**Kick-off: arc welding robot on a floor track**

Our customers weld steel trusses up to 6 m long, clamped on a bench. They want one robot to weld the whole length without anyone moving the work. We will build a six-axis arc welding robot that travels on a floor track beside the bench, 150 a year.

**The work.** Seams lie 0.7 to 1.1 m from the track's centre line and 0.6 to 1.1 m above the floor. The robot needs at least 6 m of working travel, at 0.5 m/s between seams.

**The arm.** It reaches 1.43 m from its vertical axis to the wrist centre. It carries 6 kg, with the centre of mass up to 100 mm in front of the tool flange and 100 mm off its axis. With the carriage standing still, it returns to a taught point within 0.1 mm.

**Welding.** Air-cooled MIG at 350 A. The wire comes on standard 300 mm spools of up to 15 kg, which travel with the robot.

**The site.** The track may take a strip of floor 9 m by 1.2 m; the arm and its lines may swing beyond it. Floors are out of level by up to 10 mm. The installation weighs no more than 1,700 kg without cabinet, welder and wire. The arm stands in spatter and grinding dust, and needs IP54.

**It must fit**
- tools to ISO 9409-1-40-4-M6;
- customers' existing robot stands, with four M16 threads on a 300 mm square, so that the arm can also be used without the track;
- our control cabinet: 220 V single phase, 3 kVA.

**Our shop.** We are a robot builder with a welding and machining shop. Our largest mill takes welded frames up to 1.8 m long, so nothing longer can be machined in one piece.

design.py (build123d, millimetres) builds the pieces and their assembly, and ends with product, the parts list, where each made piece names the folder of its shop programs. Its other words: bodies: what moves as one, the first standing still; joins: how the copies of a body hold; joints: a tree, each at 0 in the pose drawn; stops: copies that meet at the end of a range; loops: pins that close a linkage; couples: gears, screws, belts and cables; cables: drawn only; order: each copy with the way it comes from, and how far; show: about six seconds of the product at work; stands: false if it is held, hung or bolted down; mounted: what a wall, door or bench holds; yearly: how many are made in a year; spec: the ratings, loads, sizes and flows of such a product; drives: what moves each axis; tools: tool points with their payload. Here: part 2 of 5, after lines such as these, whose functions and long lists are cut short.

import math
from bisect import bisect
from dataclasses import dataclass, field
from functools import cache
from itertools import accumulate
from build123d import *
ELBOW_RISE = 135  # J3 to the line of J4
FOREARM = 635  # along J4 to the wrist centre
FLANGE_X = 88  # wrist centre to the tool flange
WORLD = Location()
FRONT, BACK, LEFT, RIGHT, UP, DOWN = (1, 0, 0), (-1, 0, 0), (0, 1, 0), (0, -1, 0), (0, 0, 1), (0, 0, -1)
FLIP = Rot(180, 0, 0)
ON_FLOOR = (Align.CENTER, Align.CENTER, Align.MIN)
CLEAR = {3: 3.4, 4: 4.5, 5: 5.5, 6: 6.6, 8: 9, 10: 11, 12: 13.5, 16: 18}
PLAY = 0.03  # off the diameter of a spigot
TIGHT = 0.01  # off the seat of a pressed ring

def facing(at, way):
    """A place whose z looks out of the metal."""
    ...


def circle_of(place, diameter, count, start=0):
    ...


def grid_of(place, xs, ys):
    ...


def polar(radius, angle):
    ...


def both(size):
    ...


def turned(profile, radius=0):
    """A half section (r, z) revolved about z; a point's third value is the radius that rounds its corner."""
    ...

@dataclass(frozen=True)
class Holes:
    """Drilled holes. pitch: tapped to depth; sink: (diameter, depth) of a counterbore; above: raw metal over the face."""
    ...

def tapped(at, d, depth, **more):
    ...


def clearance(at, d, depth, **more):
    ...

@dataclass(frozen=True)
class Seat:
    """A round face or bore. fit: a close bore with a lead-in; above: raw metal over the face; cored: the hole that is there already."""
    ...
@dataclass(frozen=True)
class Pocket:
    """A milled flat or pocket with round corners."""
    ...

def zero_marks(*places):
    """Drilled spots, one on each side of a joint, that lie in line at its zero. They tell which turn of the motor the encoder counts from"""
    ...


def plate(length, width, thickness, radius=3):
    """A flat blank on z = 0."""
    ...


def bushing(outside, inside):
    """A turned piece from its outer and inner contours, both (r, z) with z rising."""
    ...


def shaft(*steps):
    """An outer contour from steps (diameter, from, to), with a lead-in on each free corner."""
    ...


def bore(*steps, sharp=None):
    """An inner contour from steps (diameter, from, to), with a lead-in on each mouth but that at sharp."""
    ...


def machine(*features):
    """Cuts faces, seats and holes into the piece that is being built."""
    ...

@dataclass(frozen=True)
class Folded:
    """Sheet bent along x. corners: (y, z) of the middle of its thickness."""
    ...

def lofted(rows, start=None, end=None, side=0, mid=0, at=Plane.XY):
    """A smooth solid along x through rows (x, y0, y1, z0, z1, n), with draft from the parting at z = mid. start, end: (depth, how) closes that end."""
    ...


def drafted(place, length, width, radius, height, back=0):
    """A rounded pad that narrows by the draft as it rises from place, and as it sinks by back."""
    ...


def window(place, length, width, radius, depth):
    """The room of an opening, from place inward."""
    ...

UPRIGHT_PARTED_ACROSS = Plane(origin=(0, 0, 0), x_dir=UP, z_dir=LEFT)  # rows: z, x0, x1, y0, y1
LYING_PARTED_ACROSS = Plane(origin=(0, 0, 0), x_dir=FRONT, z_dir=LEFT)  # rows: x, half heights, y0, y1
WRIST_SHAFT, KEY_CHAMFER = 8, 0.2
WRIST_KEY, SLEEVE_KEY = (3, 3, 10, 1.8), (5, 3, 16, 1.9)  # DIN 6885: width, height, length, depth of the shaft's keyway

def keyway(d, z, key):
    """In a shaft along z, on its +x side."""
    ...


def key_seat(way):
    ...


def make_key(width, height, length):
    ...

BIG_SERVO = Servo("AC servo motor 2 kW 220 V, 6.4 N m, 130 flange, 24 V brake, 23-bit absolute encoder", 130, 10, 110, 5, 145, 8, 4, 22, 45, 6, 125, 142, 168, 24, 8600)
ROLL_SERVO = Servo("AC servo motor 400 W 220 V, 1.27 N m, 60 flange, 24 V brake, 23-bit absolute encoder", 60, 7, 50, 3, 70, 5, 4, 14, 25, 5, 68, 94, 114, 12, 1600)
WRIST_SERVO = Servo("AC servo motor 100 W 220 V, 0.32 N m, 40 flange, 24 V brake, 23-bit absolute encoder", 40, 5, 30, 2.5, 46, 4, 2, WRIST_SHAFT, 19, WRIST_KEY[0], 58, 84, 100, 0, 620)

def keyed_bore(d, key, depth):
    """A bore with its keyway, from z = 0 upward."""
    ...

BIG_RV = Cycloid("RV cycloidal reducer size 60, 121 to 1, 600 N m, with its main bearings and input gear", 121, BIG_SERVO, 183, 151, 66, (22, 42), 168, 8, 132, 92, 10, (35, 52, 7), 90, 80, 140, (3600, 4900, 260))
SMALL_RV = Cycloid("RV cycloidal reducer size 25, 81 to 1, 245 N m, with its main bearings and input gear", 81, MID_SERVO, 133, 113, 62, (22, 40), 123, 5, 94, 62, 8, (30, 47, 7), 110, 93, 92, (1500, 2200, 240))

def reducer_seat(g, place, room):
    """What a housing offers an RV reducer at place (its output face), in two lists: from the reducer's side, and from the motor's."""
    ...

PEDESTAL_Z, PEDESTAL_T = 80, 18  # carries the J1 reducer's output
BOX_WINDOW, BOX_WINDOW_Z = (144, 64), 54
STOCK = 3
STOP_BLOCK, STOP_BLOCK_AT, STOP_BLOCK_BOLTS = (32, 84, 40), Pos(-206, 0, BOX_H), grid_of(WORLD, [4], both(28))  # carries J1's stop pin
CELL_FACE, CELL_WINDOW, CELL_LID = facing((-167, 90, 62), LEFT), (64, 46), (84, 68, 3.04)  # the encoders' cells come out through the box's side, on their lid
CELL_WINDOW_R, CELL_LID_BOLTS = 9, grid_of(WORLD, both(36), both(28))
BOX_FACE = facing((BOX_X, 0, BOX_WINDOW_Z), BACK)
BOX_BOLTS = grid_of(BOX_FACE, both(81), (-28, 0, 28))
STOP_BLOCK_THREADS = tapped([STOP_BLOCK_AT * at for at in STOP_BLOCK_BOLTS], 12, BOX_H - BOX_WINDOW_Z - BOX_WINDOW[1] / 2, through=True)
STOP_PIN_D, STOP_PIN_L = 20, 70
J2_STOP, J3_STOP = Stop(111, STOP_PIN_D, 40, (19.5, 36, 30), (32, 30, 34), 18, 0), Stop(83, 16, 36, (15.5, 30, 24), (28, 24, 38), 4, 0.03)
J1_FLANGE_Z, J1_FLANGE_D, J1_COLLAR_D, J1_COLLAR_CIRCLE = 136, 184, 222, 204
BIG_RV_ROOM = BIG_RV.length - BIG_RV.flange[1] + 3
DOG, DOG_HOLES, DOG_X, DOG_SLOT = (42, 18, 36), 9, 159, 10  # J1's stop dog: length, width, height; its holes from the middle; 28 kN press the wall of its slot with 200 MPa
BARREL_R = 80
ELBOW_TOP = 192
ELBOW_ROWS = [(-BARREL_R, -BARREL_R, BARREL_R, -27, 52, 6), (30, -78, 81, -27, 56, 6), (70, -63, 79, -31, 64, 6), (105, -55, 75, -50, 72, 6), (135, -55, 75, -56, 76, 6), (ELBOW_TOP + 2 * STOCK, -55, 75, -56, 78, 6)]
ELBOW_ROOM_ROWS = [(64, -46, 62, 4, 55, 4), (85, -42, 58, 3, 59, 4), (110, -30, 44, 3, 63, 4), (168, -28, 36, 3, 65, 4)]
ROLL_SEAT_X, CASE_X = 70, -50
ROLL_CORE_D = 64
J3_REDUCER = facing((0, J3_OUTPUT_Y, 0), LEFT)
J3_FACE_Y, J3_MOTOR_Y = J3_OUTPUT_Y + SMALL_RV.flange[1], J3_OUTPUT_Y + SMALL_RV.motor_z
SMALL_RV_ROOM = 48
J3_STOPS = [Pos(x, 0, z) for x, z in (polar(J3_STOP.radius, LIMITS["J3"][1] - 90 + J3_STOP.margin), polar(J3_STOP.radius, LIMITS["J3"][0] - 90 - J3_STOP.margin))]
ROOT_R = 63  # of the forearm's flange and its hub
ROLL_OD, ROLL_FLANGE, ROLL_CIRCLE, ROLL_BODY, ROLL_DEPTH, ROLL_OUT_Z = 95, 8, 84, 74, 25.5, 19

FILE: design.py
ROLL_BORE, ROLL_SHAFT, ROLL_OUTPUT, ROLL_OUT_CIRCLE, ROLL_INPUT, ROLL_IN_CIRCLE, ROLL_IN_Z = 21, 26, 62, 46, 34, 27.5, -31.5
ROLL_SEAT = facing((ROLL_SEAT_X, 0, ELBOW_RISE), FRONT)
CASE_FACE = facing((CASE_X, 0, ELBOW_RISE), BACK)
CASE_BOLTS = [Pos(*polar(45, a)) for a in (100, 157, 203, 260)]
FEEDER_BOLTS = grid_of(WORLD, (-18, 38), (-14, 36))

J3_SEAT, J3_MOTOR_SEAT = reducer_seat(SMALL_RV, J3_REDUCER, SMALL_RV_ROOM)
J3_STOP_HOLES = J3_STOP.holes([at * facing((0, J3_FACE_Y, 0), RIGHT) for at in J3_STOPS])
ELBOW_MARKS = zero_marks(facing((0, J3_FACE_Y + 8, 1 - BARREL_R), DOWN), facing((ROLL_SEAT_X - 6, -53, ELBOW_RISE), RIGHT))
ROLL_THREADS = tapped(circle_of(ROLL_SEAT, ROLL_CIRCLE, 12), 3, 9)
CASE_THREADS = tapped([CASE_FACE * at for at in CASE_BOLTS], 5, 12)
FEEDER_THREADS = tapped([Pos(0, 0, ELBOW_TOP) * at for at in FEEDER_BOLTS], 6, 13)
ELBOW_CUTS = [
    Seat(facing((0, J3_FACE_Y, 0), RIGHT), 2 * J3_STOP.radius + 28, above=28), *[Seat(at, J3_STOP.sleeve[1] + 3, above=28) for at in J3_STOP_HOLES.at],
    J3_SEAT[0], Seat(facing((0, J3_FACE_Y, 0), RIGHT), 102, SMALL_RV_ROOM), *J3_SEAT[1:], J3_STOP_HOLES,
    Seat(facing((0, J3_MOTOR_Y, 0), LEFT), 114, above=16), *J3_MOTOR_SEAT,
    Seat(ROLL_SEAT, 2 * ROOT_R + 6, above=13, cored=ROLL_CORE_D - 4), Seat(ROLL_SEAT, ROLL_BODY, ROLL_DEPTH + 2, fit=True, cored=ROLL_CORE_D - 2), ROLL_THREADS,
    Pocket(CASE_FACE * Pos(12, -10), 170, 132, above=12), CASE_THREADS,
    Pocket(Pos(10, 10, ELBOW_TOP), 140, 140, above=STOCK + 2), FEEDER_THREADS]


@cache
def elbow_outside():
    with BuildPart() as elbow:
        add(lofted(ELBOW_ROWS, start=(BARREL_R, "z"), end=(24, "flat"), at=UPRIGHT_PARTED_ACROSS))
        add(Pos(0, 0, ELBOW_RISE) * facing((0, 0, 0), FRONT) * turned([(0, CASE_X - 9), (53, CASE_X - 6), (53, ROLL_SEAT_X + 6), (0, ROLL_SEAT_X + 9)]))
        add(J3_STOPS[0] * facing((0, 0, 0), LEFT) * turned([(0, J3_FACE_Y - STOCK), (15, J3_FACE_Y - STOCK), (16, 0), (15, 24, 8), (0, 24)]))  # boss of a stop pin
        for side in (1, -1):  # draft of the top
            split(bisect_by=Plane((0, 0, ELBOW_TOP + STOCK + 1.2), z_dir=(0, side * 0.025, 1)), keep=Keep.BOTTOM)
    return elbow.part


@cache
def elbow_rooms():
    """The passage of J4 with the hollow under it, and the pocket of the J3 reducer."""
    r, floor = ROLL_CORE_D / 2, SMALL_RV.flange[1] + SMALL_RV_ROOM - STOCK
    with BuildPart() as room:
        add(lofted(ELBOW_ROOM_ROWS, start=(14, "flat"), end=(14, "flat"), mid=30, at=UPRIGHT_PARTED_ACROSS))
        add(J3_STOPS[1] * facing((0, 0, 0), LEFT) * turned([(0, -5), (15, -5), (14, 23, 8), (0, 23)]), mode=Mode.SUBTRACT)  # boss of the other stop pin
        add(facing((0, 0, ELBOW_RISE), FRONT) * turned([(0, CASE_X - 45), (r, CASE_X - 45), (r, CASE_X + 18, 4), (r + 6, CASE_X + 26, 4), (r + 6, ROLL_SEAT_X - 42, 4), (r, ROLL_SEAT_X - 34, 4), (r, ROLL_SEAT_X + 45), (0, ROLL_SEAT_X + 45)]))
    return room.part, J3_REDUCER * turned([(0, 0), (50, 0), (47, floor, 5), (0, floor)])


@cache
def make_elbow_housing():
    with BuildPart() as elbow:
        add(elbow_outside())
        add(elbow_rooms(), mode=Mode.SUBTRACT)
        machine(*ELBOW_CUTS, ELBOW_MARKS)
    return elbow.part


# ================================================================ forearm and its covers: aluminium
ROOT_X, ROOT_T, ROOT_CIRCLE, ROOT_PILOT = 125, 12, 113, 70
ROOT_BOLTS = [Pos(*polar(ROOT_CIRCLE / 2, middle + turn)) for middle in both(90) for turn in both(18)]  # over and under the forearm, where a straight driver passes it
ROOT_PIN = Pos(ROOT_CIRCLE / 2, 0)
SIDE_Y, PLATE_Y, GAP_Y = 46, 42, 33  # face of covers and motor plates, seat of the reducer, inside of the fork
REAR_X, REAR_R, TIP_R = 258, 48, 44
WAIST_X = 410  # the body tapers from here
FORK_X = 547
NECK_ROWS = [(ROOT_X + 5, -44, 44, -44, 44, 2), (165, -43, 43, -43, 43, 2), (205, -45, 45, -43, 43, 3), (240, -46.5, 46.5, -44, 44, 5), (285, -45, 45, -42, 42, 5)]
FOREARM_ROOM_ROWS = [(ROOT_X - 45, -31, 31, -31, 31, 2), (150, -31, 31, -31, 31, 2), (200, -37, 37, -35, 35, 2.6), (260, -39, 39, -33, 33, 5), (410, -39, 39, -33, 33, 5), (470, -39, 39, -37, 37, 4), (FORK_X - 8, -37, 37, -37, 37, 4)]
COVER_H, COVER_WALL, COVER_GRIP = 23, 3.5, 8
GASKET_T, GASKET_FITTED = 1, 0.8
COVER_BOLTS = [(x, z * side) for x, z in ((250, 37), (420, 38), (505, 36.5), (592, 34.5)) for side in (1, -1)]
COVER_BOSS_R = (8, 7.3)  # foot and top: 3.3 of wall round a counterbore, where the casting strays by 1
BELT_TEETH, WRIST_PULLEY, BELT_PITCH = {"J5": 250, "J6": 200}, 24, 3
MOTOR_X = {joint: FOREARM - (teeth - WRIST_PULLEY) * BELT_PITCH / 2 for joint, teeth in BELT_TEETH.items()}
MOTOR_SIDE = {"J5": RIGHT, "J6": LEFT}
MOTOR_PLATE, PLATE_SLOTS = (52, 69, 4.76), (14, 29)
MOTOR_WINDOW = (142, 46)
MOTOR_MIDDLE = sum(MOTOR_X.values()) / 2
CHEEK_BORE, CHEEK_FLANGE, CHEEK_CIRCLE = 56, 72, 64


def on_side(x, y, way):
    return facing((x, y * way[1], 0), way)


ROOT_FACE = facing((ROOT_X, 0, 0), BACK)
ROOT_HOLES = clearance([ROOT_FACE * at for at in ROOT_BOLTS], 6, ROOT_T)
ROOT_PIN_HOLE = Holes([ROOT_FACE * ROOT_PIN], 6.02, ROOT_T, through=True, reamed=True)
FOREARM_MARK = zero_marks(Pos(FOREARM, GAP_Y + 5, TIP_R - 1))
COVER_THREADS = {way: tapped([on_side(0, SIDE_Y, way) * Pos(*at) for at in COVER_BOLTS], 4, 9) for way in (LEFT, RIGHT)}
CHEEK_THREADS = {way: tapped(circle_of(on_side(FOREARM, PLATE_Y, way), CHEEK_CIRCLE, 6, 30), 3, PLATE_Y - GAP_Y, through=True) for way in (LEFT, RIGHT)}
PLATE_THREADS = {joint: tapped(grid_of(on_side(MOTOR_X[joint], SIDE_Y, way), both(PLATE_SLOTS[0]), both(PLATE_SLOTS[1])), 4, 21, through=True) for joint, way in MOTOR_SIDE.items()}
FOREARM_CUTS = [Seat(ROOT_FACE, 2 * ROOT_R + 8, above=STOCK + 2, cored=56), Seat(ROOT_FACE, ROOT_PILOT, 5, fit=True, cored=58), ROOT_HOLES, ROOT_PIN_HOLE] + [cut for joint, way in MOTOR_SIDE.items() for cut in (
    Pocket(on_side(468, SIDE_Y, way) * Rot(0, 0, 180), 522, 116, above=STOCK - 1, radius=36),
    Seat(on_side(FOREARM, SIDE_Y, way), CHEEK_FLANGE + 1, SIDE_Y - PLATE_Y), Seat(on_side(FOREARM, PLATE_Y, way), CHEEK_BORE, PLATE_Y - GAP_Y + 1, fit=True),
    COVER_THREADS[way], CHEEK_THREADS[way], PLATE_THREADS[joint])]


def forearm_profile(less=0):
    """The forearm from the side."""
    rear, tip = REAR_R - less, TIP_R - less
    with BuildSketch(mode=Mode.PRIVATE) as profile:
        with BuildLine():
            ThreePointArc((REAR_X, rear), (REAR_X - rear, 0), (REAR_X, -rear))
            Polyline((REAR_X, -rear), (WAIST_X, -rear), (FOREARM, -tip))
            ThreePointArc((FOREARM, -tip), (FOREARM + tip, 0), (FOREARM, tip))
            Polyline((FOREARM, tip), (WAIST_X, rear), (REAR_X, rear))
        make_face()
    return profile.sketch


SIDE_DRAFT = 1.3  # what the profile loses from the parting to the cover face


@cache
def forearm_outside():
    with BuildPart() as forearm:
        for way in (LEFT, RIGHT):
            loft([Plane.XZ * forearm_profile(), Pos(0, way[1] * (SIDE_Y + STOCK - 1), 0) * (Plane.XZ * forearm_profile(SIDE_DRAFT))])
        add(lofted(NECK_ROWS, at=LYING_PARTED_ACROSS))
        add(facing((0, 0, 0), FRONT) * turned([(0, ROOT_X - 2 * STOCK), (ROOT_R, ROOT_X - 2 * STOCK), (ROOT_R, ROOT_X + ROOT_T), (0, ROOT_X + ROOT_T)]))
        for side in (1, -1):  # draft of the root
            split(bisect_by=Plane((ROOT_X - STOCK - 1, 0, 0), z_dir=(1, side * 0.025, 0)))
    return forearm.part


@cache
def forearm_rooms():
    """The motors' room with its windows, and the gap of the fork."""
    with BuildPart() as room:
        add(lofted(FOREARM_ROOM_ROWS, end=(14, "flat"), at=LYING_PARTED_ACROSS))
        for way in (LEFT, RIGHT):
            add(drafted(on_side(MOTOR_MIDDLE, 20, way), MOTOR_WINDOW[0] + 2, MOTOR_WINDOW[1] + 2, 6, 52))
    return room.part, window(Pos(FORK_X + 85, 0, 70), 170, 2 * GAP_Y, 14, 140)


@cache
def make_forearm():
    with BuildPart() as forearm:
        add(forearm_outside())
        add(forearm_rooms(), mode=Mode.SUBTRACT)
        machine(*FOREARM_CUTS, FOREARM_MARK)
    return forearm.part


COVER_HOLES = clearance([Pos(*at, COVER_H) for at in COVER_BOLTS], 4, COVER_H + 2, sink=(8, COVER_H - COVER_GRIP))
COVER_CUTS = [Pocket(facing((445, 0, 0), DOWN), 480, 100, above=2, radius=1), COVER_HOLES]


def cover_body(wall, below):
    rear, tip, top = REAR_R - SIDE_DRAFT - wall, TIP_R - SIDE_DRAFT - wall, COVER_H - wall
    rows = [(REAR_X - rear, -rear, rear, -top, top, 4), (330, -rear, rear, -top, top, 4), (WAIST_X, -rear, rear, -top, top, 4), (520, -(rear + tip) / 2, (rear + tip) / 2, -top, top, 4), (FOREARM + tip, -tip, tip, -top, top, 4)]
    return lofted(rows, start=(rear, "z"), end=(tip, "z"), side=1, mid=-below)


def cover_bosses():
    return [Pos(*at, -2) * turned([(0, 0), (COVER_BOSS_R[0], 0), (COVER_BOSS_R[1], COVER_H - 2), (0, COVER_H - 2)]) for at in COVER_BOLTS]


@cache
def side_cover_casting():
    with BuildPart() as cover:
        add(cover_body(0, 2))
        add(cover_body(COVER_WALL, 3), mode=Mode.SUBTRACT)
        add(cover_bosses())
    return cover.part


@cache
def make_side_cover():
    with BuildPart() as cover:
        add(side_cover_casting())
        machine(*COVER_CUTS)
    return cover.part


@cache
def make_cover_gasket():
    with BuildPart() as gasket:
        with BuildSketch():
            add(forearm_profile(SIDE_DRAFT + 0.3))
            add(forearm_profile(SIDE_DRAFT + 4.3), mode=Mode.SUBTRACT)
            with Locations(*COVER_BOLTS):
                Circle(COVER_BOSS_R[1])
                Circle(CLEAR[4] / 2, mode=Mode.SUBTRACT)
        extrude(amount=GASKET_T)
    return gasket.part


# ================================================================ wrist body: aluminium
WRIST_R, WRIST_Y, NOSE_R, NOSE_X = 33, 31, 30.5, 58
BEND_OUTPUT, BEND_OUTPUT_Y, BEND_CIRCLE, BEND_WALL = 44, 22, 25, 6
TRUNNION_PILOT, TRUNNION_CIRCLE = 34, 46
TWIST_BODY, TWIST_DEPTH, TWIST_CIRCLE = 48, 28, 55
NOSE_FACE = facing((NOSE_X, 0, 0), FRONT)
BEND_HOLES = clearance(circle_of(on_side(0, BEND_OUTPUT_Y, RIGHT), BEND_CIRCLE, 6), 4, BEND_WALL)
TRUNNION_THREADS = tapped(circle_of(on_side(0, WRIST_Y, LEFT), TRUNNION_CIRCLE, 4, 45), 3, 8)
TWIST_THREADS = tapped(circle_of(NOSE_FACE, TWIST_CIRCLE, 6), 3, 8)
GREASE_PORT = Holes([facing((1 - WRIST_R, 0, 0), BACK)], 8, WRIST_R - 1 - TRUNNION_PILOT / 2, through=True, pitch=1, above=1)  # to the room of the mitre gears
WRIST_DRILLED = [GREASE_PORT, zero_marks(Pos(0, WRIST_Y - 7, WRIST_R - 0.7), Pos(NOSE_X - 6, 0, NOSE_R))]
WRIST_CUTS = [
    Seat(on_side(0, WRIST_Y, LEFT), 2 * WRIST_R + 6, above=2), Seat(on_side(0, WRIST_Y, LEFT), TRUNNION_PILOT, WRIST_Y + BEND_OUTPUT_Y - BEND_WALL, fit=True), TRUNNION_THREADS,
    Seat(on_side(0, WRIST_Y, RIGHT), 2 * WRIST_R + 6, above=2), Seat(on_side(0, WRIST_Y, RIGHT), BEND_OUTPUT, WRIST_Y - BEND_OUTPUT_Y, fit=True), BEND_HOLES,
    Seat(NOSE_FACE, 2 * NOSE_R + 6, above=4), Seat(NOSE_FACE, TWIST_BODY, TWIST_DEPTH + 0.5, fit=True), Seat(NOSE_FACE * Pos(0, 0, -TWIST_DEPTH), 25, 19), TWIST_THREADS]


@cache
def wrist_casting():
    with BuildPart() as wrist:
        add(facing((0, 0, 0), LEFT) * turned([(0, -WRIST_Y - 2), (WRIST_R - 1, -WRIST_Y - 2, 4), (WRIST_R, 0), (WRIST_R - 1, WRIST_Y + 2, 4), (0, WRIST_Y + 2)]))
        add(facing((0, 0, 0), FRONT) * turned([(0, 0), (NOSE_R, 0), (NOSE_R, NOSE_X + 2), (0, NOSE_X + 4)]))
    return wrist.part


@cache
def make_wrist_body():
    with BuildPart() as wrist:
        add(wrist_casting())
        machine(*WRIST_CUTS, *WRIST_DRILLED)
    return wrist.part


# ================================================================ J1 gear flange and stop
J1_FACE_Z, J1_COLLAR_Z = BIG_RV.flange[1], J1_FLANGE_Z - PEDESTAL_Z
J1_SEAT, J1_MOTOR_SEAT = reducer_seat(BIG_RV, WORLD, BIG_RV_ROOM)
J1_SEAL_Z = J1_FACE_Z + BIG_RV_ROOM + BIG_RV.seal[2] + 1
GEAR_FLANGE = (shaft((J1_COLLAR_D, J1_FACE_Z, J1_COLLAR_Z), (J1_FLANGE_D - PLAY, J1_COLLAR_Z, BIG_RV.motor_z)),
               bore((BIG_RV.spigot, J1_FACE_Z, J1_FACE_Z + BIG_RV_ROOM), (BIG_RV.seal[1], J1_FACE_Z + BIG_RV_ROOM, J1_SEAL_Z),
                    (BIG_RV.seal[0] + 5, J1_SEAL_Z, BIG_RV.motor_z - BIG_SERVO.pilot_l - 1), (BIG_SERVO.pilot, BIG_RV.motor_z - BIG_SERVO.pilot_l - 1, BIG_RV.motor_z)))
COLLAR_HOLES = clearance(circle_of(facing((0, 0, J1_FACE_Z), DOWN), J1_COLLAR_CIRCLE, 12), 8, J1_COLLAR_Z - J1_FACE_Z)
GEAR_FLANGE_CUTS = [J1_SEAT[-1], *J1_MOTOR_SEAT[1:], COLLAR_HOLES]
DOG_R = 4
DOG_CUTS = [clearance(grid_of(Pos(0, 0, DOG[2]), both(DOG_HOLES), [0]), 8, DOG[2], sink=(14, 11))]
J1_SLEEVE, J1_PIN_Z = (19.5, 28, 22), 16.5
STOP_BLOCK_HOLES = clearance([Pos(0, 0, STOP_BLOCK[2]) * at for at in STOP_BLOCK_BOLTS], STOP_BLOCK_THREADS.d, STOP_BLOCK[2])
J1_PIN_HOLE = Holes([facing((STOP_BLOCK[0] / 2, 0, J1_PIN_Z), FRONT)], STOP_PIN_D, STOP_BLOCK[0], through=True, reamed=True)


@cache
def make_gear_flange():
    with BuildPart() as flange:
        add(bushing(*GEAR_FLANGE))
        machine(*GEAR_FLANGE_CUTS)
    return flange.part


@cache
def make_stop_dog():
    with BuildPart() as dog:
        add(plate(*DOG, radius=DOG_R))
        machine(*DOG_CUTS)
    return dog.part


@cache
def make_stop_block():
    with BuildPart() as block:
        add(plate(*STOP_BLOCK, radius=DOG_R))
        machine(STOP_BLOCK_HOLES, J1_PIN_HOLE)
    return block.part


# ================================================================ connector box: x across, y down, z out of the box
PANEL = (180, 88, 4.76)
PLUG_AT, PLUG_CUT_OUT, PLUG_HOLES, PLUG_FLANGE, PLUG_BODY = Pos(-18, -10), (82, 35), (103, 32), (113, 43, 4), (93, 43, 29)  # heavy-duty connector, size 16B
SIGNAL_AT, SIGNAL_SHELL, SIGNAL_FLANGE, SIGNAL_HOLES, SIGNAL_REACH = Pos(57, -10), 27, (32, 32, 3), 25, (-20, 20, 78)  # round connector M27: back of the socket, its front, end of the plug
HOOD_H, HOOD_GLAND = 58, 28
TRAY_AT, TRAY_T, TRAY_Y, TRAY_BOLTS = Pos(30, 0), 3.04, 28, grid_of(WORLD, both(18), [16])
BOARD, BOARD_R, BOARD_HOLES, BOARD_SPACER = (56, 44, 1.6), 2, (48, 36), (3.2, 6, 5)
HOLDER, HOLDER_FLOOR, CELL, CELL_Y = (56, 42, 12), 3, (14.3, 50.3), 11.2
BOARD_AT = facing((0, TRAY_Y - TRAY_T / 2, -46), RIGHT)
BOARD_BOLTS = grid_of(WORLD, both(BOARD_HOLES[0] / 2), both(BOARD_HOLES[1] / 2))
HOLDER_BOLTS = grid_of(WORLD, both(15), [0])
PANEL_BOLTS = [BOX_FACE.inverse() * at for at in BOX_BOLTS]
PLUG_BOLTS = grid_of(WORLD, both(PLUG_HOLES[0] / 2), both(PLUG_HOLES[1] / 2))
PLUG_THREADS = tapped([PLUG_AT * Pos(0, 0, PANEL[2]) * at for at in PLUG_BOLTS], 4, PANEL[2], through=True)
SIGNAL_BOLTS = grid_of(WORLD, both(SIGNAL_HOLES / 2), both(SIGNAL_HOLES / 2))
SIGNAL_THREADS = tapped([SIGNAL_AT * Pos(0, 0, PANEL[2]) * at for at in SIGNAL_BOLTS], 3, PANEL[2], through=True)
TRAY_THREADS = tapped([TRAY_AT * at * FLIP for at in TRAY_BOLTS], 4, PANEL[2], through=True)
BOARD_THREADS = tapped([BOARD_AT * at for at in BOARD_BOLTS], 3, TRAY_T, through=True)
HOLDER_THREADS = tapped([FLIP * at for at in HOLDER_BOLTS], 3, CELL_LID[2], through=True)
PANEL_CUTS = [PLUG_THREADS, SIGNAL_THREADS, TRAY_THREADS]
TRAY_CUTS = [BOARD_THREADS]
TRAY = Folded([(9, -TRAY_T / 2), (TRAY_Y, -TRAY_T / 2), (TRAY_Y, -72)], TRAY_T, 3.2, 60)


@cache
def make_connector_plate():
    with BuildPart() as panel:
        add(plate(*PANEL, radius=6))
        add(window(PLUG_AT * Pos(0, 0, PANEL[2]), *PLUG_CUT_OUT, 2, PANEL[2]), mode=Mode.SUBTRACT)
        with Locations(SIGNAL_AT):
            Hole(SIGNAL_SHELL / 2 + 0.3)
        machine(clearance([at * Pos(0, 0, PANEL[2]) for at in PANEL_BOLTS], 5, PANEL[2]), *PANEL_CUTS)
    return panel.part


@cache
def make_connector_gasket():
    with BuildPart() as gasket:
        add(plate(*PANEL[:2], GASKET_T, radius=6))
        add(window(Pos(0, 0, GASKET_T), *BOX_WINDOW, 10, GASKET_T), mode=Mode.SUBTRACT)
        machine(clearance([at * Pos(0, 0, GASKET_T) for at in PANEL_BOLTS], 5, GASKET_T))
    return gasket.part


@cache
def make_connector_socket():
    with BuildPart() as socket:
        add(plate(*PLUG_FLANGE))
        add(plate(*PLUG_BODY, radius=5))
        with Locations((0, 0, 0)):  # keyed frame with its four crimp modules
            Box(PLUG_CUT_OUT[0] - 4, PLUG_CUT_OUT[1] - 2, 30)
        with Locations((0, -PLUG_BODY[1] / 2, PLUG_BODY[2] - 8)):  # locking lever
            Box(PLUG_BODY[0] - 20, 10, 10)
        machine(clearance([Pos(0, 0, PLUG_FLANGE[2]) * at for at in PLUG_BOLTS], 4, PLUG_FLANGE[2]))
    return socket.part


@cache
def make_connector_hood():
    with BuildPart() as hood:
        add(plate(*PLUG_BODY[:2], HOOD_H, radius=5))
        chamfer(hood.edges().group_by(Axis.Z)[-1], 4)
        with BuildSketch(Plane.XY.offset(HOOD_H)):  # cable gland M32
            RegularPolygon(17, 6, major_radius=False)
        extrude(amount=8)
        Cylinder(15, HOOD_H + HOOD_GLAND, align=ON_FLOOR)
    return hood.part


@cache
def make_signal_socket():
    with BuildPart() as socket:
        add(plate(*SIGNAL_FLANGE))
        add(bushing(shaft((SIGNAL_SHELL, *SIGNAL_REACH[:2])), []))
        machine(clearance([Pos(0, 0, SIGNAL_FLANGE[2]) * at for at in SIGNAL_BOLTS], 3, SIGNAL_FLANGE[2]))
    return socket.part


@cache
def make_signal_plug():
    _, front, end = SIGNAL_REACH
    with BuildPart() as plug:
        add(bushing(shaft((33, 8, 30), (29, 30, end - 16), (25, end - 16, end)), []))  # coupling nut, shell, cable gland
        Cylinder(SIGNAL_SHELL / 2, front, align=ON_FLOOR, mode=Mode.SUBTRACT)
    return plug.part


@cache
def make_battery_tray():
    with BuildPart() as tray:
        add(TRAY.solid())
        machine(clearance(TRAY_BOLTS, 4, TRAY_T), *TRAY_CUTS)
    return tray.part


@cache
def make_battery_lid():
    with BuildPart() as lid:
        add(plate(*CELL_LID, radius=6))
        with Locations(*CELL_LID_BOLTS):
            Hole(CLEAR[4] / 2)
        machine(HOLDER_THREADS)
    return lid.part


@cache
def make_battery_gasket():
    with BuildPart() as gasket:
        with BuildSketch():
            RectangleRounded(*CELL_LID[:2], 6)
            RectangleRounded(*CELL_WINDOW, CELL_WINDOW_R, mode=Mode.SUBTRACT)
            with Locations(*CELL_LID_BOLTS):
                Circle(CLEAR[4] / 2, mode=Mode.SUBTRACT)
        extrude(amount=GASKET_T)
    return gasket.part


@cache
def make_battery_board():
    with BuildPart() as board:
        add(plate(*BOARD, radius=BOARD_R))
        with Locations(*BOARD_BOLTS):
            Hole(1.6)
    return board.part


@cache
def make_cell_holder():
    with BuildPart() as holder:
        add(plate(*HOLDER, radius=2))
        for y in both(CELL_Y):
            with Locations(facing((0, y, 2 + CELL[0] / 2), FRONT)):
                Cylinder(CELL[0] / 2, CELL[1], mode=Mode.SUBTRACT)
            with Locations((0, y, 2 + CELL[0] / 2)):
                Box(CELL[1], CELL[0], CELL[0], align=ON_FLOOR, mode=Mode.SUBTRACT)
        machine(clearance([Pos(0, 0, HOLDER[2]) * at for at in HOLDER_BOLTS], 3, HOLDER[2], sink=(6.2, HOLDER[2] - HOLDER_FLOOR)))
    return holder.part


@cache
def make_cell():
    d, length = CELL
    with BuildPart() as cell:
        add(bushing(shaft((d, 0, length - 1.2), (5.1, length - 1.2, length)), []))
    return cell.part


# ================================================================ toothed belts, HTD 3M
PITCH_LINE, BELT_BACK, BELT_TOOTH = 0.38, 0.8, [(-0.95, 0), (-0.45, 1.15), (0.45, 1.15), (0.95, 0)]
PULLEY_FLANGE = 1


@dataclass(frozen=True)
class Pulley:
    """The hub's end lies on z = 0."""
    teeth: int
    width: float
    bore: float
    key: float
    hub: float
    hub_l: float
    screw: int

    @property
    def radius(self):
        return self.teeth * BELT_PITCH / 2 / math.pi

    @property
    def middle(self):
        return self.hub_l + PULLEY_FLANGE + self.width / 2 + 0.65

    @property
    def thread(self):
        return tapped([facing((-self.hub / 2, 0, self.hub_l / 2), BACK)], self.screw, (self.hub - self.bore) / 2, through=True)


@dataclass(frozen=True)
class Belt:
    """Round a first pulley at the origin and a second along x."""
    teeth: int
    first: Pulley
    second: Pulley

    @property
    def span(self):
        r1, r2 = self.first.radius, self.second.radius
        free = self.teeth * BELT_PITCH - math.pi * (r1 + r2)
        return (free + math.sqrt(free ** 2 - 8 * (r1 - r2) ** 2)) / 4

    def point(self, s, out):
        """s along the pitch line, either way from the far side of the first pulley."""
        r1, r2 = self.first.radius, self.second.radius
        lean = math.asin((r1 - r2) / self.span)
        wrap, run, far = r1 * (math.pi / 2 + lean), self.span * math.cos(lean), abs(s)
        turn, x, r, straight = (far / r1 - math.pi / 2, 0, r1, 0) if far < wrap else (lean, 0, r1, far - wrap) if far < wrap + run else (lean + (far - wrap - run) / r2, self.span, r2, 0)
        return x + (r + out) * math.sin(turn) + straight * math.cos(turn), math.copysign(1, s) * ((r + out) * math.cos(turn) - straight * math.sin(turn))


SMALL_PULLEY = Pulley(WRIST_PULLEY, 6, WRIST_SHAFT, WRIST_KEY[0], 16, 5, 3)
SLEEVE_PULLEY, MOTOR_PULLEY = Pulley(60, 9, 40, SLEEVE_KEY[0], 52, 7.5, 4), Pulley(40, 9, ROLL_SERVO.shaft, ROLL_SERVO.key, 26, 7.5, 4)
BELTS = {"J4": Belt(102, SLEEVE_PULLEY, MOTOR_PULLEY), **{joint: Belt(teeth, SMALL_PULLEY, SMALL_PULLEY) for joint, teeth in BELT_TEETH.items()}}

@cache
def make_pulley(p):
    tips, length = p.radius - PITCH_LINE, 2 * p.middle - p.hub_l
    with BuildPart() as pulley:
        with BuildSketch(Plane.XY.offset(p.hub_l)):
            Circle(tips)
            with PolarLocations(tips + 0.7, p.teeth):
                SlotOverall(4, 2, mode=Mode.SUBTRACT)
        extrude(amount=length - p.hub_l)
        with Locations((0, 0, p.hub_l), (0, 0, length - PULLEY_FLANGE)):
            Cylinder(tips + 2, PULLEY_FLANGE, align=ON_FLOOR)
        Cylinder(p.hub / 2, p.hub_l, align=ON_FLOOR)
        add(keyed_bore(p.bore + PLAY * (p.bore < 40), p.key, length), mode=Mode.SUBTRACT)
        machine(p.thread)
    return pulley.part


@cache
def make_belt(b):
    """In the coordinates of its first pulley."""
    r1, r2 = b.first.radius + BELT_BACK, b.second.radius + BELT_BACK
    lean = math.degrees(math.asin((r1 - r2) / b.span))
    (x1, y1), (x2, y2) = polar(r1, 90 - lean), polar(r2, 90 - lean)
    teeth = Wire.make_polygon([b.point(k * BELT_PITCH + along, -PITCH_LINE - deep) for k in range(-b.teeth // 2, b.teeth // 2) for along, deep in BELT_TOOTH])
    with BuildPart() as belt:
        with BuildLine() as back:
            Line((x1, y1), (b.span + x2, y2))
            ThreePointArc((b.span + x2, y2), (b.span + r2, 0), (b.span + x2, -y2))
            Line((b.span + x2, -y2), (x1, -y1))
            ThreePointArc((x1, -y1), (-r1, 0), (x1, y1))
        extrude(Pos(0, 0, b.first.middle - b.first.width / 2) * Face(back.wire(), [teeth]), amount=b.first.width, dir=UP)
    return belt.part


# ================================================================ strain wave units: seat on z = 0
@dataclass(frozen=True)
class StrainWave:
    """housing, output, input: (outer steps, inner steps) of the three parts."""
    name: str
    ratio: int
    housing: tuple
    holes: Holes = field(compare=False)
    output: tuple = ()
    output_threads: Holes = field(default=None, compare=False)
    input: tuple = ()
    input_threads: tuple = field(default=(), compare=False)
    grams: tuple = ()
    key_z: float = 0


BEND_FLANGE, BEND_FACE, PULLEY_Y, SHAFT_END_Y = 5, BEND_OUTPUT_Y - PLATE_Y, SIDE_Y + 4, SIDE_Y + 18
TWIST_FLANGE, TWIST_OUTPUT, TWIST_OUT_Z, TWIST_OUT_CIRCLE = 6, 38, 16, 17
MITRE_TEETH, MITRE_BACK, MITRE_FRONT, MITRE_HUB, MITRE_SCREW_Z = 20, 20, 8, 16, 16
MITRE_KEY_Z, PULLEY_KEY_Y = (MITRE_FRONT + MITRE_BACK) / 2, (PULLEY_Y + SHAFT_END_Y) / 2
# J4's crossed roller bearing carries the forearm: 69 N m with the rated load, of the 187 N m that size 20 allows; the controller's ramps keep the peak under that.
ROLL_UNIT = StrainWave(
    "strain wave reducer, size 20 with hollow shaft and raised output, 50 to 1, 25 N m", 50,
    (((ROLL_BODY - PLAY, -ROLL_DEPTH, 0), (ROLL_OD, 0, ROLL_FLANGE), (ROLL_BODY, ROLL_FLANGE, ROLL_OUT_Z - 4)), ((ROLL_SHAFT + 0.08, -ROLL_DEPTH, 2), (ROLL_OUTPUT + 0.06, 2, ROLL_OUT_Z - 4))),
    clearance(circle_of(Pos(0, 0, ROLL_FLANGE), ROLL_CIRCLE, 12), 3, ROLL_FLANGE),
    (((ROLL_OUTPUT - PLAY, 2.05, ROLL_OUT_Z),), ((ROLL_SHAFT + 0.4, 2.05, ROLL_OUT_Z),)), tapped(circle_of(Pos(0, 0, ROLL_OUT_Z), ROLL_OUT_CIRCLE, 8), 4, 7.5),
    (((ROLL_INPUT - PLAY, ROLL_IN_Z, -ROLL_DEPTH - 0.1), (ROLL_SHAFT, -ROLL_DEPTH - 0.1, ROLL_OUT_Z - 1)), ((ROLL_BORE, ROLL_IN_Z, ROLL_OUT_Z - 1),)),
    (tapped(circle_of(facing((0, 0, ROLL_IN_Z), DOWN), ROLL_IN_CIRCLE, 6), 3, 5.5, through=True),), (938, 276, 120))
BEND_UNIT = StrainWave(
    "strain wave reducer, flat unit 17, 80 to 1, 16 N m, with keyed input shaft", 80,
    (((CHEEK_BORE - PLAY, -10, 0), (CHEEK_FLANGE, 0, BEND_FLANGE - 0.4)), ((BEND_OUTPUT + 0.06, -10, -3), (WRIST_SHAFT + 0.08, -3, BEND_FLANGE - 0.4))),
    clearance(circle_of(Pos(0, 0, BEND_FLANGE - 0.4), CHEEK_CIRCLE, 6, 30), 3, BEND_FLANGE - 0.4),
    (((BEND_OUTPUT - PLAY, BEND_FACE, -3.05),), ((4, BEND_FACE, -8), (31, -8, -3.05))), tapped(circle_of(facing((0, 0, BEND_FACE), DOWN), BEND_CIRCLE, 6), 4, 7.5),
    (((30, -7.5, -3.05), (WRIST_SHAFT, -3.05, SHAFT_END_Y - PLATE_Y)), ()), (), (260, 160, 40), PULLEY_KEY_Y - PLATE_Y)
TWIST_UNIT = StrainWave(
    "strain wave reducer, unit 14, 50 to 1, 7 N m, with keyed input shaft", 50,
    (((TWIST_BODY - PLAY, -TWIST_DEPTH, 0), (2 * NOSE_R, 0, TWIST_FLANGE), (TWIST_BODY, TWIST_FLANGE, TWIST_OUT_Z - 4)), ((WRIST_SHAFT + 0.08, -TWIST_DEPTH, -4), (TWIST_OUTPUT + 0.06, -4, TWIST_OUT_Z - 4))),
    clearance(circle_of(Pos(0, 0, TWIST_FLANGE), TWIST_CIRCLE, 6), 3, TWIST_FLANGE),
    (((TWIST_OUTPUT - PLAY, -3.95, TWIST_OUT_Z),), ((25, -3.95, 2), (4, 2, TWIST_OUT_Z))), tapped(circle_of(Pos(0, 0, TWIST_OUT_Z), TWIST_OUT_CIRCLE, 6), 4, 7.5),
    (((WRIST_SHAFT, MITRE_FRONT - NOSE_X, MITRE_BACK - NOSE_X), (11, MITRE_BACK - NOSE_X, -TWIST_DEPTH - 0.1), (WRIST_SHAFT, -TWIST_DEPTH - 0.1, -3.95), (24, -3.95, 1.5)), ()), (), (330, 130, 45), MITRE_KEY_Z - NOSE_X)


@cache
def make_wave_housing(unit):
    with BuildPart() as housing:
        add(bushing(shaft(*unit.housing[0]), bore(*unit.housing[1])))
        machine(unit.holes)
    return housing.part


@cache
def make_wave_output(unit):
    with BuildPart() as output:
        add(bushing(shaft(*unit.output[0]), bore(*unit.output[1])))
        machine(unit.output_threads)
    return output.part


@cache
def make_wave_input(unit):
    with BuildPart() as generator:
        add(bushing(shaft(*unit.input[0]), bore(*unit.input[1])))
        machine(*unit.input_threads)
        if unit.key_z:
            add(key_seat(keyway(WRIST_SHAFT, unit.key_z, WRIST_KEY)) * make_key(*WRIST_KEY[:3]))
    return generator.part


# ================================================================ J4: turned pieces have z along the forearm
ALONG = facing((0, 0, 0), FRONT)
HUB_X, HUB_WEB, HUB_ROOM, TUBE = ROLL_SEAT_X + ROLL_OUT_Z, 14, 58, (19.05, 1)
TUBE_X, TUBE_BUSH, GLUE_GAP = -100, (TUBE[0] - 2 * TUBE[1], 12, 6), 0.1
TUBE_V_RING = (TUBE[0], 4, 6)
TUBE_GUIDE = (17, 27, 6, 5)  # bore, outside, length on the tube and beyond it; the bundle turns freely in it, and its plugs pass
SLEEVE_X, SLEEVE_WEB, SLEEVE_D = ROLL_SEAT_X + ROLL_IN_Z, 6, 44
ROLL_BEARING, FLOAT = (40, 52, 7), 0.8  # the reducers' own bearings locate J4 and J5, so the second bearing's outer ring floats
CASE, CASE_Y, CASE_WALL = (170, 104, 34), 33, 10  # length, height, depth; its middle; its back wall
CASE_POCKET = (141, 66)
LID_T, LID_GAP, LID_SEAL, ROLL_PLATE_T, ROLL_PLATE_Y = 3.04, 2, 3, 6.35, 38
ROLL_PULLEY_X = CASE_X - CASE[2] + 1.5
ROLL_MOTOR_Y = BELTS["J4"].span
LID_BOLTS = [Pos(x, y) for x, z in ((-36, 39), (22, 43)) for y in both(z)]
ROLL_PLATE_BOLTS = grid_of(WORLD, (52, 102), both(43))

ROLL_HUB = (shaft((2 * ROOT_R, ROLL_SEAT_X + 1.5, ROOT_X), (ROOT_PILOT - PLAY, ROOT_X, ROOT_X + 4.5)),
            bore((ROLL_OD + 2, ROLL_SEAT_X + 1.5, HUB_X - 3), (ROLL_OUTPUT, HUB_X - 3, HUB_X), (TUBE[0] + GLUE_GAP, HUB_X, HUB_X + HUB_WEB), (HUB_ROOM, HUB_X + HUB_WEB, ROOT_X + 4.5)))
HUB_HOLES = clearance(circle_of(Pos(0, 0, HUB_X + HUB_WEB), ROLL_OUT_CIRCLE, 8), 4, HUB_WEB)
HUB_THREADS = tapped([Pos(0, 0, ROOT_X) * at for at in ROOT_BOLTS], 6, 15)
HUB_PIN_HOLE = Holes([Pos(0, 0, ROOT_X) * ROOT_PIN], 6, 10, reamed=True)
HUB_MARK = zero_marks(facing((-ROOT_R, 0, ROLL_SEAT_X + 8), BACK))
ROLL_HUB_CUTS = [HUB_HOLES, HUB_THREADS, HUB_PIN_HOLE]
ROLL_SLEEVE = (shaft((ROLL_BEARING[0] - PLAY, ROLL_PULLEY_X, CASE_X - ROLL_BEARING[2] - 1), (ROLL_BEARING[0], CASE_X - ROLL_BEARING[2] - 1, CASE_X), (SLEEVE_D - 1, CASE_X, SLEEVE_X + 3)),
               bore((ROLL_INPUT, ROLL_PULLEY_X, SLEEVE_X - SLEEVE_WEB), (ROLL_BORE, SLEEVE_X - SLEEVE_WEB, SLEEVE_X), (ROLL_INPUT, SLEEVE_X, SLEEVE_X + 3), sharp=SLEEVE_X - SLEEVE_WEB))
ROLL_SLEEVE_CUTS = [clearance(circle_of(Pos(0, 0, SLEEVE_X), ROLL_IN_CIRCLE, 6), 3, SLEEVE_WEB)]
SLEEVE_KEYWAY = keyway(ROLL_BEARING[0] - PLAY, ROLL_PULLEY_X + 10, SLEEVE_KEY)
CASE_TOP = Pos(0, 0, CASE[2])
CASE_HOLES = clearance([CASE_TOP * at for at in CASE_BOLTS], 5, CASE[2], sink=(9.5, CASE[2] - CASE_WALL))
LID_THREADS = tapped([CASE_TOP * at for at in LID_BOLTS], 4, 10)
ROLL_PLATE_THREADS = tapped([CASE_TOP * at for at in ROLL_PLATE_BOLTS], 5, 12)
CASE_KEY_HOLE = Holes([facing((CASE_Y - CASE[0] / 2, 0, CASE[2] - 1.5 - SLEEVE_PULLEY.hub_l / 2), BACK)], 6, 20, through=True)  # reaches the pulley's set screw
CASE_PLUG = (CASE_KEY_HOLE.d, 0, 6)
BELT_CASE_CUTS = [Pocket(CASE_TOP * Pos(CASE_Y + 4.5, 0), *CASE_POCKET, CASE[2] - CASE_WALL, radius=18), CASE_HOLES, LID_THREADS, ROLL_PLATE_THREADS,
                  Seat(facing((0, 0, 0), DOWN), ROLL_BEARING[1], ROLL_BEARING[2] + FLOAT, fit=True), Seat(facing((0, 0, ROLL_BEARING[2] + FLOAT), DOWN), ROLL_BEARING[1] - 4, CASE_WALL - ROLL_BEARING[2]), CASE_KEY_HOLE]
ROLL_MOTOR_THREADS = tapped(ROLL_SERVO.bolts(Pos(ROLL_MOTOR_Y, 0, ROLL_PLATE_T)), ROLL_SERVO.screw, ROLL_PLATE_T, through=True)


@cache
def make_roll_hub():
    with BuildPart() as hub:
        add(bushing(*ROLL_HUB))
        machine(*ROLL_HUB_CUTS, HUB_MARK)
    return hub.part


@cache
def make_roll_sleeve():
    with BuildPart() as sleeve:
        add(bushing(*ROLL_SLEEVE))
        machine(*ROLL_SLEEVE_CUTS, SLEEVE_KEYWAY)
    return sleeve.part


@cache
def make_cable_tube():
    with BuildPart() as tube:
        with BuildSketch(Plane.XY.offset(TUBE_X)):
            Circle(TUBE[0] / 2)
            Circle(TUBE[0] / 2 - TUBE[1], mode=Mode.SUBTRACT)
        extrude(amount=HUB_X + HUB_WEB - TUBE_X)
    return tube.part


@cache
def make_tube_guide():
    """The tube's end lies on z = 0."""
    inside, outside, grip, lip = TUBE_GUIDE
    seat = TUBE[0] / 2 - PLAY
    with BuildPart() as guide:
        add(turned([(inside / 2, 0), (seat, 0), (seat, -grip), (outside / 2, -grip), (outside / 2, lip), (inside / 2, lip, lip - 1)]))
    return guide.part


def case_outline(x0=-CASE[0], x1=CASE[0]):
    """The belt case from behind, between two places along it."""
    with BuildSketch(mode=Mode.PRIVATE) as outline:
        with Locations((CASE_Y, 0)):
            RectangleRounded(*CASE[:2], 16)
        with Locations(((x0 + x1) / 2, 0)):
            Rectangle(x1 - x0, 2 * CASE[1], mode=Mode.INTERSECT)
    return outline.sketch


@cache
def make_belt_case():
    with BuildPart() as case:
        extrude(case_outline(), amount=CASE[2])
        machine(*BELT_CASE_CUTS)
    return case.part


@cache
def make_belt_case_lid():
    with BuildPart() as lid:
        extrude(case_outline(x1=ROLL_PLATE_Y - LID_GAP), amount=LID_T)
        Hole(TUBE[0] / 2 + 1)
        with Locations(*LID_BOLTS):
            Hole(CLEAR[4] / 2)
    return lid.part


@cache
def make_lid_seal():
    with BuildPart() as strip:
        Box(LID_SEAL, CASE[1], LID_T, align=ON_FLOOR)
    return strip.part


@cache
def make_roll_motor_plate():
    with BuildPart() as mount:
        with BuildSketch():
            add(case_outline(x0=ROLL_PLATE_Y))
            with Locations((ROLL_MOTOR_Y, 0)):
                Circle(ROLL_SERVO.pilot / 2 + 0.15, mode=Mode.SUBTRACT)
            with Locations(*ROLL_PLATE_BOLTS):  # the plate slides to tension the belt
                SlotCenterToCenter(3, CLEAR[5], mode=Mode.SUBTRACT)
        extrude(amount=ROLL_PLATE_T)
        machine(ROLL_MOTOR_THREADS)
    return mount.part


# ================================================================ J5 and J6: turned pieces have z along the J5 axis
ACROSS = facing((0, 0, 0), LEFT)
SUPPORT_BEARING, CROSS_BEARING = (25, 37, 7), (8, 16, 5)
TRUNNION_Y, TRUNNION_T = MITRE_BACK + 1, 5
SUPPORT_Y = SIDE_Y - SUPPORT_BEARING[2]
WRIST_MOTOR_THREADS = tapped([at * FLIP for at in WRIST_SERVO.bolts(WORLD)], WRIST_SERVO.screw, MOTOR_PLATE[2], through=True)
TRUNNION = (shaft((TRUNNION_PILOT - PLAY, TRUNNION_Y, WRIST_Y), (CHEEK_BORE - 2, WRIST_Y, WRIST_Y + TRUNNION_T), (28.4, WRIST_Y + TRUNNION_T, SUPPORT_Y), (SUPPORT_BEARING[0], SUPPORT_Y, SIDE_Y)),
            bore((CROSS_BEARING[1] - TIGHT, TRUNNION_Y, TRUNNION_Y + CROSS_BEARING[2]), (14, TRUNNION_Y + CROSS_BEARING[2], SIDE_Y - CROSS_BEARING[2]), (CROSS_BEARING[1] - TIGHT, SIDE_Y - CROSS_BEARING[2], SIDE_Y)))
TRUNNION_CUTS = [clearance(circle_of(Pos(0, 0, WRIST_Y + TRUNNION_T), TRUNNION_CIRCLE, 4, 45), 3, TRUNNION_T)]
BEARING_CAP = (shaft((CHEEK_BORE - PLAY, SUPPORT_Y + 0.5, PLATE_Y), (CHEEK_FLANGE, PLATE_Y, PLATE_Y + BEND_FLANGE), (44, PLATE_Y + BEND_FLANGE, SIDE_Y + 3)),
               bore((SUPPORT_BEARING[1], SUPPORT_Y + 0.5, SIDE_Y + FLOAT), (34, SIDE_Y + FLOAT, SIDE_Y + 3)))
BEARING_CAP_CUTS = [clearance(circle_of(Pos(0, 0, PLATE_Y + BEND_FLANGE), CHEEK_CIRCLE, 6, 30), 3, BEND_FLANGE)]
SHIM = (WRIST_SHAFT + 0.1, 10.5, PULLEY_Y - SIDE_Y)
CROSS_SHAFT = shaft((WRIST_SHAFT, MITRE_FRONT, MITRE_BACK), (SHIM[1], MITRE_BACK, TRUNNION_Y), (WRIST_SHAFT, TRUNNION_Y, SHAFT_END_Y)), []
CROSS_KEYWAYS = [keyway(WRIST_SHAFT, z, WRIST_KEY) for z in (MITRE_KEY_Z, PULLEY_KEY_Y)]
MITRE_THREAD = tapped([facing((-MITRE_HUB / 2, 0, MITRE_SCREW_Z), BACK)], 3, (MITRE_HUB - WRIST_SHAFT) / 2, through=True)
MITRE_GAP = [(-1.25, 0.42), (-0.6, 0.6), (0, 0.85), (0.5, 1.08), (1, 1.36), (1.5, 1.5)]  # half a gap of module 1 on the back cone: height, width


@cache
def make_wrist_motor_plate():
    with BuildPart() as mount:
        with BuildSketch():
            RectangleRounded(*MOTOR_PLATE[:2], 4)
            Circle(WRIST_SERVO.pilot / 2 + 0.15, mode=Mode.SUBTRACT)
            with Locations(*grid_of(WORLD, both(PLATE_SLOTS[0]), both(PLATE_SLOTS[1]))):  # the plate slides to tension the belt
                SlotCenterToCenter(6, MOTOR_PLATE[2], mode=Mode.SUBTRACT)
        extrude(amount=MOTOR_PLATE[2])
        machine(WRIST_MOTOR_THREADS)
    return mount.part


@cache
def make_trunnion():
    with BuildPart() as trunnion:
        add(bushing(*TRUNNION))
        machine(*TRUNNION_CUTS)
    return trunnion.part


@cache
def make_bearing_cap():
    with BuildPart() as cap:
        add(bushing(*BEARING_CAP))
        machine(*BEARING_CAP_CUTS)
    return cap.part


@cache
def make_cross_shaft():
    with BuildPart() as cross:
        add(bushing(*CROSS_SHAFT))
        machine(*CROSS_KEYWAYS)
    return cross.part


@cache
def make_mitre_gear():
    """The apex of its cones is the origin."""
    r, slope, toe = MITRE_TEETH / 2, math.sqrt(0.5), 0.7
    tip, rim = (r + slope, r - slope), (MITRE_HUB / 2, 2 * r - MITRE_HUB / 2)
    gap = [Vector(r + slope * h, w * side, r - slope * h) for side in (1, -1) for h, w in MITRE_GAP[::side]]
    with BuildPart() as gear:
        add(turned([((WRIST_SHAFT + PLAY) / 2, MITRE_FRONT), (2 * r * toe - MITRE_FRONT, MITRE_FRONT), (tip[0] * toe, tip[1] * toe), tip, rim, (MITRE_HUB / 2, MITRE_BACK), ((WRIST_SHAFT + PLAY) / 2, MITRE_BACK)]))
        with PolarLocations(0, MITRE_TEETH):
            add(Solid.make_loft([Wire.make_polygon([p * size for p in gap]) for size in (0.6, 1.05)], ruled=True), mode=Mode.SUBTRACT)
        add(keyed_bore(WRIST_SHAFT, WRIST_KEY[0], MITRE_BACK), mode=Mode.SUBTRACT)
        machine(MITRE_THREAD)
    return gear.part


# ================================================================ tool flange, ISO 9409-1-40-4-M6, and the torch: z along J6
FLANGE_D, FLANGE_PILOT, FLANGE_CIRCLE, FLANGE_WEB = 50, 25, 40, 6
OUTPUT_X = NOSE_X + TWIST_OUT_Z
ADAPTER_D, SENSOR_X, SENSOR_PILOT, SENSOR_CIRCLE, SENSOR_GRIP = 58, 100, 20, 48, 12
BRACKET_X, BRACKET_T, BRACKET_W, BRACKET_CIRCLE = 166, 6.35, 48, 28
TORCH_Y, TORCH_D, TORCH_BODY = 75, 30, (130, 292)  # from the J6 axis
CLAMP, CLAMP_X, CLAMP_GAP = (48, 34, 20), 253, 1
NECK_D, NECK_PLUG, NECK_STRAIGHT, NECK_R, NECK_BEND = 15, 20, 18, 70, 22
NOZZLE_D, NOZZLE_FROM, NOZZLE_TO, STICK_OUT = 22, 8, 72, 14
TOOL_FLANGE = (shaft((FLANGE_D, OUTPUT_X - 2, FLANGE_X)), bore((TWIST_OUTPUT, OUTPUT_X - 2, OUTPUT_X), (9, OUTPUT_X, OUTPUT_X + FLANGE_WEB), (FLANGE_PILOT, OUTPUT_X + FLANGE_WEB, FLANGE_X)))
FLANGE_THREADS = tapped(circle_of(Pos(0, 0, FLANGE_X), FLANGE_CIRCLE, 4, 45), 6, 8)
FLANGE_PIN = Pos(0, FLANGE_CIRCLE / 2, FLANGE_X)
TOOL_FLANGE_CUTS = [clearance(circle_of(Pos(0, 0, OUTPUT_X + FLANGE_WEB), TWIST_OUT_CIRCLE, 6), 4, FLANGE_WEB), FLANGE_THREADS, Holes([FLANGE_PIN], 6, 7, reamed=True)]
FLANGE_MARK = zero_marks(facing((0, FLANGE_D / 2, OUTPUT_X + 3), LEFT))
SENSOR_PIN, BRACKET_PINS, TORCH_PIN = Pos(SENSOR_CIRCLE / 2, 0, SENSOR_X), grid_of(Pos(0, 0, BRACKET_X), both(BRACKET_CIRCLE / 2), [0]), 4  # they keep the tool point
ADAPTER = (shaft((FLANGE_PILOT - PLAY, FLANGE_X - 3.5, FLANGE_X), (ADAPTER_D, FLANGE_X, SENSOR_X)), bore((14, FLANGE_X - 3.5, SENSOR_X - 3.5), (SENSOR_PILOT, SENSOR_X - 3.5, SENSOR_X)))
ADAPTER_HOLES = clearance(circle_of(Pos(0, 0, SENSOR_X), FLANGE_CIRCLE, 4, 45), 6, SENSOR_X - FLANGE_X, sink=(11, 6.5))
SENSOR_BOLTS = circle_of(WORLD, SENSOR_CIRCLE, 4, 22.5)
SENSOR_THREADS = tapped([Pos(0, 0, SENSOR_X) * at for at in SENSOR_BOLTS], 4, SENSOR_X - FLANGE_X, through=True)
SENSOR_SLOT = Pocket(SENSOR_PIN, 5.5, TORCH_PIN + PLAY, 6.5, radius=1.8)  # it points at the pilot, which centres the sensor; the dowel only clocks it
ADAPTER_CUTS = [ADAPTER_HOLES, SENSOR_THREADS, SENSOR_SLOT, Holes([FLANGE_PIN * Pos(0, 0, SENSOR_X - FLANGE_X)], 6.02, SENSOR_X - FLANGE_X, through=True, reamed=True)]
BRACKET_THREADS = tapped(circle_of(Pos(0, 0, BRACKET_X), BRACKET_CIRCLE, 4, 45), 5, 8)
SHELF_Y = TORCH_Y - CLAMP_GAP / 2 - CLAMP[2]
BRACKET = Folded([(-20, BRACKET_X + BRACKET_T / 2), (SHELF_Y - BRACKET_T / 2, BRACKET_X + BRACKET_T / 2), (SHELF_Y - BRACKET_T / 2, CLAMP_X + CLAMP[1] / 2 + 2)], BRACKET_T, 8, BRACKET_W)
CLAMP_BOLTS = grid_of(WORLD, both(19.5), both(10))
CLAMP_AT = facing((0, SHELF_Y, CLAMP_X), LEFT)
BRACKET_CUTS = [clearance([at * Pos(0, 0, BRACKET_T) for at in BRACKET_THREADS.at], 5, BRACKET_T), clearance([CLAMP_AT * at for at in CLAMP_BOLTS], 4, BRACKET_T),
                Holes([at * Pos(0, 0, BRACKET_T) for at in BRACKET_PINS], TORCH_PIN, BRACKET_T, through=True)]
SEAT_PIN_HOLE = Holes([FLIP], TORCH_PIN, CLAMP[2] + CLAMP_GAP - TORCH_D / 2, through=True, reamed=True)
CLAMP_BORE = Seat(facing((0, CLAMP[1] / 2, CLAMP[2] + CLAMP_GAP / 2), LEFT), TORCH_D, CLAMP[1] + 1, fit=True)
CLAMP_THREADS = tapped([Pos(0, 0, CLAMP[2]) * at for at in CLAMP_BOLTS], 4, CLAMP[2], through=True)
CLAMP_HOLES = clearance(CLAMP_THREADS.at, 4, CLAMP[2])
NECK_END = Pos(0, -NECK_R, TORCH_BODY[1] + NECK_STRAIGHT) * Rot(NECK_BEND, 0, 0) * Pos(0, NECK_R, 0)
WIRE_TIP = Pos(0, TORCH_Y) * NECK_END * Pos(0, 0, NOZZLE_TO + STICK_OUT)


@cache
def make_tool_flange():
    with BuildPart() as flange:
        add(bushing(*TOOL_FLANGE))
        machine(*TOOL_FLANGE_CUTS, FLANGE_MARK)
    return flange.part


@cache
def make_tool_adapter():
    with BuildPart() as adapter:
        add(bushing(*ADAPTER))
        machine(*ADAPTER_CUTS)
    return adapter.part


@cache
def make_collision_sensor():
    case, bellows = BRACKET_X - 20, BRACKET_X - 11
    with BuildPart() as sensor:
        add(bushing(shaft((SENSOR_PILOT - PLAY, SENSOR_X - 3, SENSOR_X), (ADAPTER_D, SENSOR_X, case), (33, case, case + 3), (39, case + 3, bellows - 3), (33, bellows - 3, bellows), (40, bellows, BRACKET_X)), []))
        with Locations(facing((0, ADAPTER_D / 2, SENSOR_X + 14), LEFT)):  # keyed M8 plug
            Cylinder(4.5, 16)
        machine(clearance([Pos(0, 0, case) * at for at in SENSOR_BOLTS], 4, case - SENSOR_X, sink=(7.6, case - SENSOR_X - SENSOR_GRIP)), BRACKET_THREADS,
                Holes([SENSOR_PIN * FLIP], TORCH_PIN, 5), Holes(BRACKET_PINS, TORCH_PIN, 7))
    return sensor.part


@cache
def make_torch_bracket():
    with BuildPart() as bracket:
        add(BRACKET.solid())
        machine(*BRACKET_CUTS)
    return bracket.part


@cache
def make_torch_seat():
    with BuildPart() as seat:
        Box(*CLAMP, align=ON_FLOOR)
        machine(CLAMP_BORE, CLAMP_THREADS, SEAT_PIN_HOLE)
    return seat.part


@cache
def make_torch_cap():
    with BuildPart() as cap:
        Box(*CLAMP, align=ON_FLOOR)
        machine(CLAMP_BORE, CLAMP_HOLES)
    return cap.part


@cache
def make_torch_body():
    rear, front = TORCH_BODY
    with BuildPart() as torch:
        add(turned([(0, rear), (15, rear), (18, rear + 14, 6), (18, CLAMP_X - 40, 6), (TORCH_D / 2, CLAMP_X - 26), (TORCH_D / 2, front - 16), (17, front - 15), (17, front - 5), (11, front), (NECK_D / 2, front), (NECK_D / 2, front - NECK_PLUG), (0, front - NECK_PLUG)]))
        machine(Holes([facing((0, -TORCH_D / 2, CLAMP_X), RIGHT)], TORCH_PIN + 0.02, 5.5))
    return torch.part


@cache
def make_torch_neck():
    with BuildPart() as neck:
        with Locations((0, 0, TORCH_BODY[1] - NECK_PLUG)):
            Cylinder(NECK_D / 2, NECK_PLUG + NECK_STRAIGHT, align=ON_FLOOR)
        with BuildSketch(Plane.XY.offset(TORCH_BODY[1] + NECK_STRAIGHT)):
            Circle(NECK_D / 2)
        revolve(axis=Axis((0, -NECK_R, TORCH_BODY[1] + NECK_STRAIGHT), FRONT), revolution_arc=NECK_BEND)
        add(NECK_END * turned([(0, 0), (NECK_D / 2, 0), (NECK_D / 2, NOZZLE_TO - 36), (4, NOZZLE_TO - 32), (4, NOZZLE_TO - 6), (2, NOZZLE_TO), (0.6, NOZZLE_TO), (0.6, NOZZLE_TO + STICK_OUT), (0, NOZZLE_TO + STICK_OUT)]))  # contact tip and wire
    return neck.part


@cache
def make_gas_nozzle():
    with BuildPart() as nozzle:
        add(turned([(NECK_D / 2, NOZZLE_FROM), (NOZZLE_D / 2 - 1, NOZZLE_FROM), (NOZZLE_D / 2, NOZZLE_FROM + 1), (NOZZLE_D / 2, NOZZLE_TO - 22), (NECK_D / 2 + 1, NOZZLE_TO), (NECK_D / 2, NOZZLE_TO)]))
    return nozzle.part


# ================================================================ wire feeder, on the elbow: z = 0 on its plate
INSULATOR, SHOULDER_WASHER = (6.6, 16, 18), (9, 18, 3)  # under the plate, and over it: shank, collar, its height
WIDE_WASHER = (6.4, 18, 1.6)
FEEDER_PLATE, FEEDER_PLATE_AT = (108, 168, 6.35), Pos(10, 47)
FEEDER_TAIL, FEEDER_CLAMP = (90, 36), Pos(-96, 90)  # it holds the welding lines
FEEDER_Z = ELBOW_TOP + INSULATOR[2] + FEEDER_PLATE[2]
FEEDER_X, FEEDER_FOOT = 10, 5
DRIVE_Y, DRIVE_H, DRIVE_L = (78, 102), 132, 84
